Builders of food, chemical and hot-process machines need to connect 4 mm plastic tube to the small M5 ports of valves, cylinders and manifolds. They need a straight push-in fitting for compressed air, vacuum or water. The tube is cut square and pushed in by hand, holds at once, and comes out again by hand without tools.

The ports often stand in rows 12 mm apart, and any fitting in a row must go in or come out without moving its neighbours. The machines are washed down with acid and chlorinated cleaners, and the air may carry oil. Tube may be soft polyurethane or a harder plastic. Nothing may loosen or drop out when the tube is away.

The maker is a precision turning shop. Its only mill has three axes, and assembly is bench work, so each fitting must go together in a few simple steps.

| Need | Target or limit |
|---|---|
| Yearly volume | 50,000 |
| Works cost | €3.00 at most |
| Port | M5 x 0.8, from 4 mm deep; flat seat 8 mm across, countersunk up to 6 mm |
| Tube | 3.9 to 4.1 mm outside, to ISO 14743 |
| Diameter | 11 mm at most |
| Height above the port | 20 mm at most |
| Pressure | -0.9 to 10 bar |
| Temperature | -10 to 100 °C |
| Flow | 100 l/min of free air or more, at 6 bar with 1 bar of drop |
| Pull on the tube | 50 N, with 10 bar in the line |
| Force to insert or release | 30 N at most |
| Tightening torque | 1.3 Nm; must survive 1.6 Nm |

## Design

**What pulls on a 4 mm tube**

Three loads follow from the brief.

- Tube: 10 bar pushes the largest tube out with 1 N/mm² × π/4 × 4.1² = 13 N. With the 50 N pull, the grip carries 63 N.
- Housing: pressure also acts on the seal around the tube. With a seal pocket of 6.15 mm, the joint that holds the grip's housing carries 1 × π/4 × 6.15² + 50 = 80 N.
- Stud: 1.6 Nm gives a preload of about 1,600 / (0.2 × 5) = 1,600 N. This is by far the largest load, so the torque must go straight into the threaded piece.

**Choosing the layout inside 11 mm**

| Question | Options | Choice and reason |
|---|---|---|
| Tightening | Spanner flats, or a hexagon inside | Inside. Barrels of 10 mm at 12 mm spacing leave 2 mm, too little for a spanner's jaw. |
| Grip | Toothed spring washer, or slotted collet in a cone | Collet. The washer is shorter, but needs spring strip and a forming die; a collet is turning and sawing. |
| Housing | One piece, or body and sleeve | Two. The collet's 7.7 mm heads would have to pass a 6.5 mm guide, bending each finger 0.6 mm. Even as flat strip that is 3 × 193,000 × 0.4 × 0.6 / (2 × 7²) = 1,400 MPa. |
| Body to sleeve | Fine thread with a lock, or rolled rim | Rolled rim. It saves two threading cuts and the locking, which serves the €3.00. |
| Port seal | O-ring in the boss, or flat coated washer | Washer. Outside a 6 mm countersink the 8 mm seat leaves a ring 1 mm wide, too narrow for an O-ring groove and its walls. |

From the port outward come stud, tube stop, seal, thrust ring, teeth, fingers and release flange. The seal pocket lies wholly in the body, so the rolled joint needn't be airtight. The teeth bite outside the sealed length.

**A key and the air share one hole**

The hexagon under the tube stop is also the air passage. At 2.02 mm across flats it has 3.5 mm² of area. Flow is about 0.14 × 3.5 × 7 bar absolute × 0.65 × 60 = 135 l/min. A 1.5 mm hexagon would pass about 75 l/min and miss the target. A 2.5 mm one would leave only 0.5 mm of wall at its corners in the 3.9 mm undercut; the 2 mm one leaves 0.78 mm.

The neck there has 8.4 mm² of steel, so 1,600 N gives 190 MPa in tension. With twist I estimate 230 MPa, and 340 MPa in the thin floor of the tube socket. With a dry thread, both are under the bar's 500 MPa yield.

The hexagon is broached right through into a 2.35 mm passage. Its corners measure 2.33 mm, so the chips fall free.

**Sealing on a tube that varies by 0.2 mm**

A stock 3.8 × 1.3 mm O-ring sits in the 6.15 mm pocket. Tube of 3.9 to 4.1 mm squeezes it 13 to 21%. Pressure moves it against the thrust ring, vacuum against the pocket's floor. The thrust ring's 4.25 mm bore leaves 0.075 to 0.175 mm a side on a centred tube, but up to 0.35 mm on one side off centre. Whether hot rubber creeps in there is to be tested.

FKM suits the heat and the oil. NBR is at its limit at 100 °C, and EPDM swells in oil.

**A grip that tightens, then stops**

The collet has eight fingers with two rows of teeth, 3.8 mm across when free. A pull draws the heads into a 20° cone, which presses the teeth into the tube. The angle is well above the friction angle of greased steel, about 9°, so the cone doesn't jam.

Without a limit, a hard pull could overstrain the fingers. The cone therefore ends in a square step. After 0.48 mm the heads' catches meet it, overlapping by 0.325 mm a side. Their bearing area is about 5.4 mm², so 63 N gives 12 MPa.

For release, the flange moves in 1 mm. The largest tube needs 0.15 / tan 20° = 0.4 mm to come free of the cone. The sleeve's neck stops the flange while the fingers are still 0.1 mm from the thrust ring.

The flange is a separate ring: at 9.8 mm it can't pass the 6.5 mm guide, and neither can the heads from the other end.

**Pieces, and what their making asks**

Plastic is out at 190 MPa in the neck. Plated brass is cheaper, but its plating wears at thread and teeth, and the cleaners then reach the brass. All metal is 316 stainless, which resists chlorides better than 304.

| Piece | Material | Process | What it asks of the shape |
|---|---|---|---|
| Body | 316, 500 MPa yield | Turned, broached | Thread undercut, open passage, lead-ins |
| Sleeve | 316, 500 MPa yield | Turned; rim rolled at assembly | Bore narrows one way; thin rim |
| Collet | 316, 690 MPa yield | Turned, slit on an indexer; collar flared | Even number of slots, cut straight across |
| Release ring | 316, 500 MPa yield | Turned | Countersink for the flare |
| Thrust ring | 316 strip | Blanked, tumbled | Flat, no burr |
| O-ring | FKM | Bought | Stock size |
| Sealing washer with lip | 316 and FKM | Bought | Flat boss |

At 50,000 a year, bar turning needs no moulds. The one simple blanking tool pays, as the thrust ring is just a flat disc with a hole. Four saw cuts make all eight slots, which suits a three-axis mill with an indexing fixture.

**Putting it together without bending a finger**

1. Grease the O-ring and push it into the body's pocket. It is 4% larger than the pocket and stays there.
2. Stand the greased collet on its nose, on a 7.5 mm post, and drop the sleeve over it.
3. Lay the release ring on the collet's shoulder and flare the collar over it.
4. Turn this group over and lay the thrust ring in the sleeve's seat.
5. Press body and group together and roll the sleeve's rim into the body's dovetail. A 0.05 mm gap at the seam leaves the clamping to the thrust ring.
6. Wind the sealing washer over the thread into the undercut.

**Check against the brief**

| Target | Verdict |
|---|---|
| 50,000 a year | Not shown; machine and bench times must be worked out |
| €3.00 | Not costed, which must be done before release; rolled joint, blanked ring and stock seals serve it |
| Port | Met: 3.4 mm of stud; seals on a band 0.7 mm wide outside a 6 mm countersink |
| Tube 3.9 to 4.1 mm | Entry met: the socket and the collet's entry are 4.15 mm, the thrust ring 4.25 mm. Sealing on the smallest tube is open, see below |
| Diameter 11 mm | Met: 10 mm |
| Height 20 mm | Met: 16.1 mm, 16.6 mm under a hard pull |
| -0.9 to 10 bar | Walls met: 1 × 6.15 / (2 × 1.125) = 3 MPa around the seal; leakage to be tested once the squeeze is mended |
| -10 to 100 °C | Materials met: FKM serves from about -15 to 200 °C; grip and seal to be tested at both ends |
| 100 l/min | To be tested; about 135 by sum |
| 50 N pull at 10 bar | To be tested, above all in soft tube; I estimate that the rolled rim holds 400 N against 80 N, and that the fingers bear 570 MPa against 690 MPa yield |
| 30 N to insert or release | To be tested; about 20 N estimated through the teeth |
| 1.6 Nm | To be tested; 340 MPa estimated with a dry thread, under the 500 MPa yield. Oiled, at 0.14 instead of 0.2, it nears 490 MPa: the socket's floor needs a closer sum |
| Rows 12 mm apart | Met: 10 mm across, and a straight key turns it along its own axis |
| Nothing loosens or drops out | Dropping out met: the step holds the collet, the flare its flange, the thrust ring the O-ring. Loosening of the stud to be tested |
| Acid and chlorinated cleaners | To be tested; the slots and seams can hold liquid |

These weak spots remain:

- The short stud has only about 2 mm of full thread, the price of fitting shallow ports. 1,600 N shears it at about 80 MPa, which the bar bears; soft ports are to be tested for stripping.
- With the cord's own tolerance, the O-ring's squeeze may range from 8 to 26%. A 3.9 mm tube lying 0.125 mm off centre leaves a gap of 1.25 mm, more than the thinnest cord's 1.22 mm. The pocket must become narrower and the cord's tolerance closer, as even an exact 1.3 mm cord is squeezed only 4% there.
- No spring returns the collet, so it floats by 1 mm when empty. Whether every tube draws it out and so holds at once isn't shown; soft and small tube must be tried.
- The rolled joint can't be opened. Apart from its port washer, a leaking fitting is replaced whole.

design.py (build123d, millimetres) builds the pieces and their assembly, and ends with product, the parts list, where each made piece names the folder of its shop programs. Its other words: bodies: what moves as one, the first standing still; joins: how the copies of a body hold; joints: a tree, each at 0 in the pose drawn; holds_by: the pair that keeps a setting, or hand, or load; flexible: thin and springy; stops: copies that meet at the end of a range; order: each copy with the way it comes from, and how far; show: about six seconds of the product at work; stands: false if it is held, hung or bolted down; mounted: what a wall, door or bench holds; set: formed after fitting; part_of: the larger machine; yearly: how many are made in a year; spec: the ratings, loads, sizes and flows of such a product.

FILE: design.py
"""Straight stainless push-in fitting, M5 stud to 4 mm tube."""
from math import hypot, radians, sqrt, tan

from build123d import *


# Names that end in _D are diameters; those in _Z are places on the axis, from the stud's tip.
TUBE_D = 4
BARREL_D = 10
EDGE = 0.1

# Body
THREAD_D, PITCH = 5, 0.8  # ISO 965 M5-6g; 3.4 of the stud stands out of the washer, for shallow air ports
TIP_CHAMFER, THREAD_Z = 0.55, 2.6
UNDERCUT_D, UNDERCUT_Z, UNDERCUT_FILLET = 3.9, 2.9, 0.2
BOSS_D, BOSS_Z, BOSS_FILLET = 7.6, 3.9, 0.4
BARREL_Z, SEAM_Z = 5.2, 8.2
PASSAGE_D, PASSAGE_SINK_D = 2.35, 2.9  # just over the hexagon's corners, so that the broach's chips fall free
HEX_FLATS, PILOT_D, HEX_Z, HEX_SINK_D = 2.02, 2, 1.6, 2.4  # full flats for an ISO 2936 key of 2 mm
SOCKET_D, STOP_Z, SOCKET_LEAD = TUBE_D + 0.15, 4.7, 0.15  # ISO 14743 push-in 4, with the tube's stop
POCKET_D, POCKET_Z, LEAD_D, LEAD_ANGLE = 6.15, 7.3, 6.55, 25
SPIGOT_D, SEAT_Z = 8.86, 9
DOVETAIL_D, DOVETAIL_Z = 8.4, 8.8  # takes the sleeve's rolled rim

# Tube seal and thrust ring
ORING_D, CORD = 3.8, 1.3  # squeezed 17% once a tube is in
RING_D, RING_BORE_D, RING_T = 8.8, TUBE_D + 0.25, 0.4  # clamped between body and sleeve

# Sleeve
RIM_D, RIM_Z, RIM_ROOT_Z = 9.8, SEAM_Z + 0.05, 9.4
NECK_D, MOUTH_Z = 7.7, 17.2
SHOULDER_Z, SHOULDER_ANGLE, SHOULDER_FILLET = 11.3, 35, 1
SEAT_D, CHAMBER_D, GUIDE_D = 8.9, 8.25, 6.5
CONE_ANGLE, STEP_D = 20, 7.15  # the cone ends in a square step, which stops the collet's heads

# Collet, drawn out against the cone
STROKE = 1
SHANK_D = 6.4
FINGERS, SLOT, SLOT_TURN = 8, 0.6, -11
WAIST_D, TAPER_Z = 6.1, 16.5  # the fingers taper, and so have room to open in the guide
RELIEF_D, ROOT_D, FINGER_FILLET = 5.5, 5.6, 0.2  # thins the fingers to springs
HEAD_D, CATCH_D, CATCH_Z, NOSE_Z = 7.7, 7.5, 11.3, 10.5
TOOTH_D, GULLET_D, TOOTH_ANGLE, TEETH_Z = 3.8, 4.25, 30, (10.6, 11.5)
ENTRY_D, ENTRY_Z = SOCKET_D, 17.9  # guides the tube
COLLAR_D, FUNNEL_D, FLARE_LENGTH, FLARE_D = 5.56, 5.1, 0.35, 5.9  # flared over the release ring

# Release ring
FLANGE_D, FLANGE_T, FLANGE_CHAMFER = 9.8, 1.3, 0.25
FLANGE_BORE_D = 5.6

# Port seal: a stainless washer that seals with its whole faces, so also outside a port's countersink
WASHER_D, WASHER_T = BOSS_D, 0.5  # with 0.1 of FKM on each face, which is drawn as one with the steel
WASHER_BORE_D, LIP_BORE_D, LIP_T = 5.2, 3.8, 0.1  # the thin lip winds along the thread and grips the undercut


def run(large_d, small_d, angle):
    """Length of a cone between two diameters, at an angle to the axis."""
    return (large_d - small_d) / 2 / tan(radians(angle))


PASSAGE_Z = HEX_Z - run(PASSAGE_D, PILOT_D, 59)
LEAD_Z = SEAT_Z - run(LEAD_D, POCKET_D, LEAD_ANGLE)
CHAMBER_Z = SEAT_Z + RING_T
CONE_Z = CATCH_Z - run(CHAMBER_D, CATCH_D, CONE_ANGLE)
HEAD_Z = CATCH_Z - run(HEAD_D, CATCH_D, CONE_ANGLE)
STEP_Z = CATCH_Z + run(CATCH_D, STEP_D, CONE_ANGLE)
NECK_Z = SHOULDER_Z + run(BARREL_D, NECK_D, SHOULDER_ANGLE)
GULLET_Z = TEETH_Z[0] + run(GULLET_D, TOOTH_D, TOOTH_ANGLE)
RELIEF_Z = TEETH_Z[1] + run(RELIEF_D, TOOTH_D, TOOTH_ANGLE)
FLANGE_Z = MOUTH_Z + STROKE
SLOT_Z = FLANGE_Z - EDGE
LENGTH = FLANGE_Z + FLANGE_T
FLARE_Z = LENGTH - FLARE_LENGTH
FUNNEL_Z = FLARE_Z - run(FUNNEL_D, ENTRY_D, 45)
OPEN_RIM_D = sqrt(RIM_D**2 - DOVETAIL_D**2 + SEAT_D**2)  # the rim as turned holds the same metal
FLARE_BORE_D = sqrt(FLARE_D**2 - COLLAR_D**2 + FUNNEL_D**2)  # and so does the collar as flared


def section(*corners):
    """Half of a round piece's section, from (diameter, z) corners."""
    return Polygon(*[(d / 2, z) for d, z in corners], align=None)


def circle(builder, d, z):
    """The round edge of that diameter at that place."""
    edges = builder.edges().filter_by(GeomType.CIRCLE)
    return edges.sort_by(lambda e: hypot(e.radius - d / 2, e.arc_center.Z - z))[0]


def make_body():
    with BuildPart() as body:
        with BuildSketch(Plane.XZ):  # stud, boss, barrel and dovetailed spigot
            section((0, 0), (THREAD_D, 0), (THREAD_D, THREAD_Z), (UNDERCUT_D, UNDERCUT_Z), (UNDERCUT_D, BOSS_Z),
                    (BOSS_D, BOSS_Z), (BOSS_D, BARREL_Z), (BARREL_D, BARREL_Z), (BARREL_D, SEAM_Z), (DOVETAIL_D, SEAM_Z),
                    (SPIGOT_D, DOVETAIL_Z), (SPIGOT_D, SEAT_Z), (0, SEAT_Z))
        revolve(axis=Axis.Z)
        with BuildSketch(Plane.XZ):  # passage, the hexagon's pilot, tube socket and seal pocket
            section((0, 0), (PASSAGE_D, 0), (PASSAGE_D, PASSAGE_Z), (PILOT_D, HEX_Z), (PILOT_D, STOP_Z), (SOCKET_D, STOP_Z),
                    (SOCKET_D, POCKET_Z), (POCKET_D, POCKET_Z), (POCKET_D, LEAD_Z), (LEAD_D, SEAT_Z), (0, SEAT_Z))
        revolve(axis=Axis.Z, mode=Mode.SUBTRACT)
        chamfer(circle(body, THREAD_D, 0), TIP_CHAMFER)
        chamfer(circle(body, PASSAGE_D, 0), (PASSAGE_SINK_D - PASSAGE_D) / 2)
        chamfer(circle(body, PILOT_D, STOP_Z), (HEX_SINK_D - PILOT_D) / 2)
        chamfer(circle(body, SOCKET_D, POCKET_Z), SOCKET_LEAD)
        chamfer([circle(body, BOSS_D, BOSS_Z), circle(body, BARREL_D, BARREL_Z), circle(body, BARREL_D, SEAM_Z)], EDGE)
        fillet(circle(body, UNDERCUT_D, BOSS_Z), UNDERCUT_FILLET)
        fillet(circle(body, BOSS_D, BARREL_Z), BOSS_FILLET)
        with BuildSketch(Plane.XY.offset(STOP_Z)):
            RegularPolygon(HEX_FLATS / 2, 6, major_radius=False)
        extrude(amount=PASSAGE_Z - STOP_Z, mode=Mode.SUBTRACT)
    return body.part


def make_sleeve(rolled=True):
    rim_d, rim_bore_d, land_d = (RIM_D, DOVETAIL_D, SPIGOT_D) if rolled else (OPEN_RIM_D, SEAT_D, SEAT_D)
    with BuildPart() as sleeve:
        with BuildSketch(Plane.XZ):  # rim, barrel, shoulder and neck
            section((0, RIM_Z), (rim_d, RIM_Z), (RIM_D, DOVETAIL_Z), (RIM_D, RIM_ROOT_Z), (BARREL_D, RIM_ROOT_Z + EDGE),
                    (BARREL_D, SHOULDER_Z), (NECK_D, NECK_Z), (NECK_D, MOUTH_Z), (0, MOUTH_Z))
        revolve(axis=Axis.Z)
        with BuildSketch(Plane.XZ):  # seat, chamber, cone, step and guide
            section((0, SEAM_Z), (rim_bore_d, SEAM_Z), (land_d, DOVETAIL_Z), (SEAT_D, SEAT_Z), (SEAT_D, CHAMBER_Z),
                    (CHAMBER_D, CHAMBER_Z), (CHAMBER_D, CONE_Z), (STEP_D, STEP_Z), (GUIDE_D, STEP_Z), (GUIDE_D, MOUTH_Z),
                    (0, MOUTH_Z))
        revolve(axis=Axis.Z, mode=Mode.SUBTRACT)
        fillet([circle(sleeve, BARREL_D, SHOULDER_Z), circle(sleeve, NECK_D, NECK_Z)], SHOULDER_FILLET)
        chamfer([circle(sleeve, rim_bore_d, RIM_Z), circle(sleeve, NECK_D, MOUTH_Z), circle(sleeve, GUIDE_D, MOUTH_Z)], EDGE)
    return sleeve.part


def make_collet(flared=True):
    end_d, end_bore_d = (FLARE_D, FLARE_BORE_D) if flared else (COLLAR_D, FUNNEL_D)
    with BuildPart() as collet:
        with BuildSketch(Plane.XZ):  # head with its square catch, shank and collar
            section((0, NOSE_Z), (HEAD_D, NOSE_Z), (HEAD_D, HEAD_Z), (CATCH_D, CATCH_Z), (WAIST_D, CATCH_Z),
                    (SHANK_D, TAPER_Z), (SHANK_D, FLANGE_Z), (COLLAR_D, FLANGE_Z), (COLLAR_D, FLARE_Z), (end_d, LENGTH),
                    (0, LENGTH))
        revolve(axis=Axis.Z)
        with BuildSketch(Plane.XZ):  # two teeth, sloped toward the mouth; relief, entry and funnel
            section((0, NOSE_Z), (GULLET_D, NOSE_Z), (GULLET_D, TEETH_Z[0]), (TOOTH_D, TEETH_Z[0]), (GULLET_D, GULLET_Z),
                    (GULLET_D, TEETH_Z[1]), (TOOTH_D, TEETH_Z[1]), (RELIEF_D, RELIEF_Z), (ROOT_D, ENTRY_Z),
                    (ENTRY_D, ENTRY_Z), (ENTRY_D, FUNNEL_Z), (FUNNEL_D, FLARE_Z), (end_bore_d, LENGTH), (0, LENGTH))
        revolve(axis=Axis.Z, mode=Mode.SUBTRACT)
        chamfer([circle(collet, HEAD_D, NOSE_Z), circle(collet, SHANK_D, FLANGE_Z)], EDGE)
        fillet([circle(collet, WAIST_D, CATCH_Z), circle(collet, ROOT_D, ENTRY_Z)], FINGER_FILLET)
        with BuildSketch(Plane.XY.offset(NOSE_Z)):
            with PolarLocations(0, FINGERS // 2, angular_range=180):
                Rectangle(BARREL_D, SLOT)
        extrude(amount=SLOT_Z - NOSE_Z, mode=Mode.SUBTRACT)
    return collet.part


def make_release_ring():
    with BuildPart() as ring:
        with BuildSketch(Plane.XY.offset(FLANGE_Z)):
            Circle(FLANGE_D / 2)
            Circle(FLANGE_BORE_D / 2, mode=Mode.SUBTRACT)
        extrude(amount=FLANGE_T)
        with BuildSketch(Plane.XZ):  # countersink for the collet's flare
            section((0, FLARE_Z), (COLLAR_D, FLARE_Z), (FLARE_D, LENGTH), (0, LENGTH))
        revolve(axis=Axis.Z, mode=Mode.SUBTRACT)
        chamfer(circle(ring, FLANGE_D, FLANGE_Z), FLANGE_CHAMFER)
        chamfer([circle(ring, FLANGE_D, LENGTH), circle(ring, FLANGE_BORE_D, FLANGE_Z)], EDGE)
    return ring.part


def flat_ring(d, bore_d, thickness):
    with BuildPart() as ring:
        with BuildSketch():
            Circle(d / 2)
            Circle(bore_d / 2, mode=Mode.SUBTRACT)
        extrude(amount=thickness)
    return ring.part


def make_thrust_ring():
    return flat_ring(RING_D, RING_BORE_D, RING_T)


def make_sealing_washer():
    return flat_ring(WASHER_D, WASHER_BORE_D, WASHER_T)


def make_sealing_lip():
    return flat_ring(WASHER_BORE_D, LIP_BORE_D, LIP_T)


def make_o_ring():  # at its free size; the pocket presses it a little smaller
    with BuildPart() as o_ring:
        Torus((ORING_D + CORD) / 2, CORD / 2)
    return o_ring.part


AXIS_HEIGHT = BARREL_D / 2


def on_axis(z):
    return [0, z, AXIS_HEIGHT]


if __name__ == "__main__":
    lying = Location(on_axis(0), (-90, 0, 0))
    assembly = Compound(children=[
        lying * make_body(),  # Body-1
        lying * Pos(Z=POCKET_Z + CORD / 2) * make_o_ring(),  # O-ring-1
        lying * Pos(Z=SEAT_Z) * make_thrust_ring(),  # Thrust ring-1
        lying * make_sleeve(),  # Sleeve-1
        lying * Rot(Z=SLOT_TURN) * make_collet(),  # Collet-1
        lying * make_release_ring(),  # Release ring-1
        lying * Pos(Z=BOSS_Z - WASHER_T) * make_sealing_washer(),  # Sealing washer-1
        lying * Pos(Z=BOSS_Z - (WASHER_T + LIP_T) / 2) * make_sealing_lip(),  # Sealing lip-1
    ])

STEEL, RUBBER = "stainless steel 316", "rubber FKM"
BAR_TEMPER = "cold-drawn, yield 500 MPa at least"
COLLET_TEMPER = "cold-drawn to ASTM A276 condition B, yield 690 MPa at least"
PORT_SEAL = f"self-centring sealing washer M5, stainless coated with FKM, {WASHER_D} x {WASHER_T}"
OUTWARD, INWARD = [0, 1, 0], [0, -1, 0]

product = {
    "name": "Stainless push-in fitting, M5 to 4 mm tube",
    "yearly": 50000,
    "pieces": {
        "Body": {"folder": "body", "material": STEEL, "temper": BAR_TEMPER, "finish": "stainless steel",
                 "threads": [{"male": True, "d": THREAD_D, "pitch": PITCH, "from": [0, 0, 0], "to": [0, 0, UNDERCUT_Z]}]},
        "Sleeve": {"folder": "sleeve", "material": STEEL, "temper": BAR_TEMPER, "finish": "stainless steel", "set": True},
        "Collet": {"folder": "collet", "material": STEEL, "temper": COLLET_TEMPER, "finish": "stainless steel", "set": True,
                   "flexible": True},  # only the fingers spring; the collar is rigid
        "Release ring": {"folder": "release_ring", "material": STEEL, "temper": BAR_TEMPER, "finish": "stainless steel"},
        "Thrust ring": {"folder": "thrust_ring", "material": STEEL, "finish": "stainless steel"},
        "Sealing washer": {"bought": PORT_SEAL, "material": STEEL, "finish": "stainless steel"},
        "Sealing lip": {"bought": PORT_SEAL, "material": RUBBER, "finish": "#a0a2a4 rubber"},
        "O-ring": {"bought": f"ORING {ORING_D}x{CORD}", "material": RUBBER, "finish": "black rubber"},
    },
    "bodies": {"housing": ["Body-1"], "collet": ["Collet-1", "Release ring-1"]},
    "joins": [["Sleeve-1", "Body-1", "crimp"],  # the rim is rolled into the dovetail
              ["Collet-1", "Release ring-1", "stake"],  # the collar's end is flared
              ["Sealing lip-1", "Sealing washer-1", "overmould"]],  # as bought
    # No spring returns the collet: a finger pushes it in, and the tube draws it out. Unloaded, it turns freely.
    "joints": [{"name": "release", "type": "turn-slide", "on": "housing", "moves": "collet", "at": on_axis(MOUTH_Z),
                "axis": INWARD, "range": [0, STROKE], "holds_by": "hand"}],
    # A hard pull draws the heads 0.5 further along the cone, until their catches meet the step.
    "stops": [{"joint": "release.slide", "at": 0, "between": ["Collet-1", "Sleeve-1"]},
              {"joint": "release.slide", "at": STROKE, "between": ["Release ring-1", "Sleeve-1"]}],
    "order": [
        {"put": ["Body-1"]},
        {"put": ["O-ring-1"], "from": OUTWARD, "travel": 4},  # with a film of food-grade grease
        {"group": "clamp", "steps": [
            {"put": ["Collet-1"]},  # heads and shank are greased against galling
            {"put": ["Sleeve-1"], "from": OUTWARD, "travel": 12},
            {"put": ["Release ring-1"], "from": OUTWARD, "travel": 14},  # then the collar is flared
            {"put": ["Thrust ring-1"], "from": INWARD, "travel": 2}]},
        {"put": ["@clamp"], "from": OUTWARD, "travel": 8},  # with its rim upward; then the rim is rolled
        {"put": ["Sealing washer-1", "Sealing lip-1"], "from": INWARD, "travel": 6},  # wound on over the thread
    ],
    "show": [{"move": {"release.slide": STROKE}, "seconds": 1.5}, {"move": {"release.slide": 0}, "seconds": 1.5}] * 2,
    "stands": False,
    "mounted": ["Body-1"],
    "part_of": "compressed-air line",
    "spec": {
        "size": [BARREL_D, LENGTH, BARREL_D],
        "grams": 5,
        "mates": [["Body-1", "M5"], ["Collet-1", "push-in 4", on_axis(LENGTH), OUTWARD]],
        # In use the tube carries the air from its stop to the mouth; the tube isn't drawn
        "flows": [{"of": "air", "bar": 10, "in": on_axis(0.5), "out": on_axis(LENGTH - 0.5), "bore": 2}],
        "loads": [{"in": "Body-1", "bar": 10}, {"on": "Collet-1", "newtons": 50, "way": OUTWARD, "at": on_axis(CATCH_Z)}],
        "work": [{"drive": "release.slide", "by": "finger", "out": "release.slide", "travel": STROKE}],
    },
}
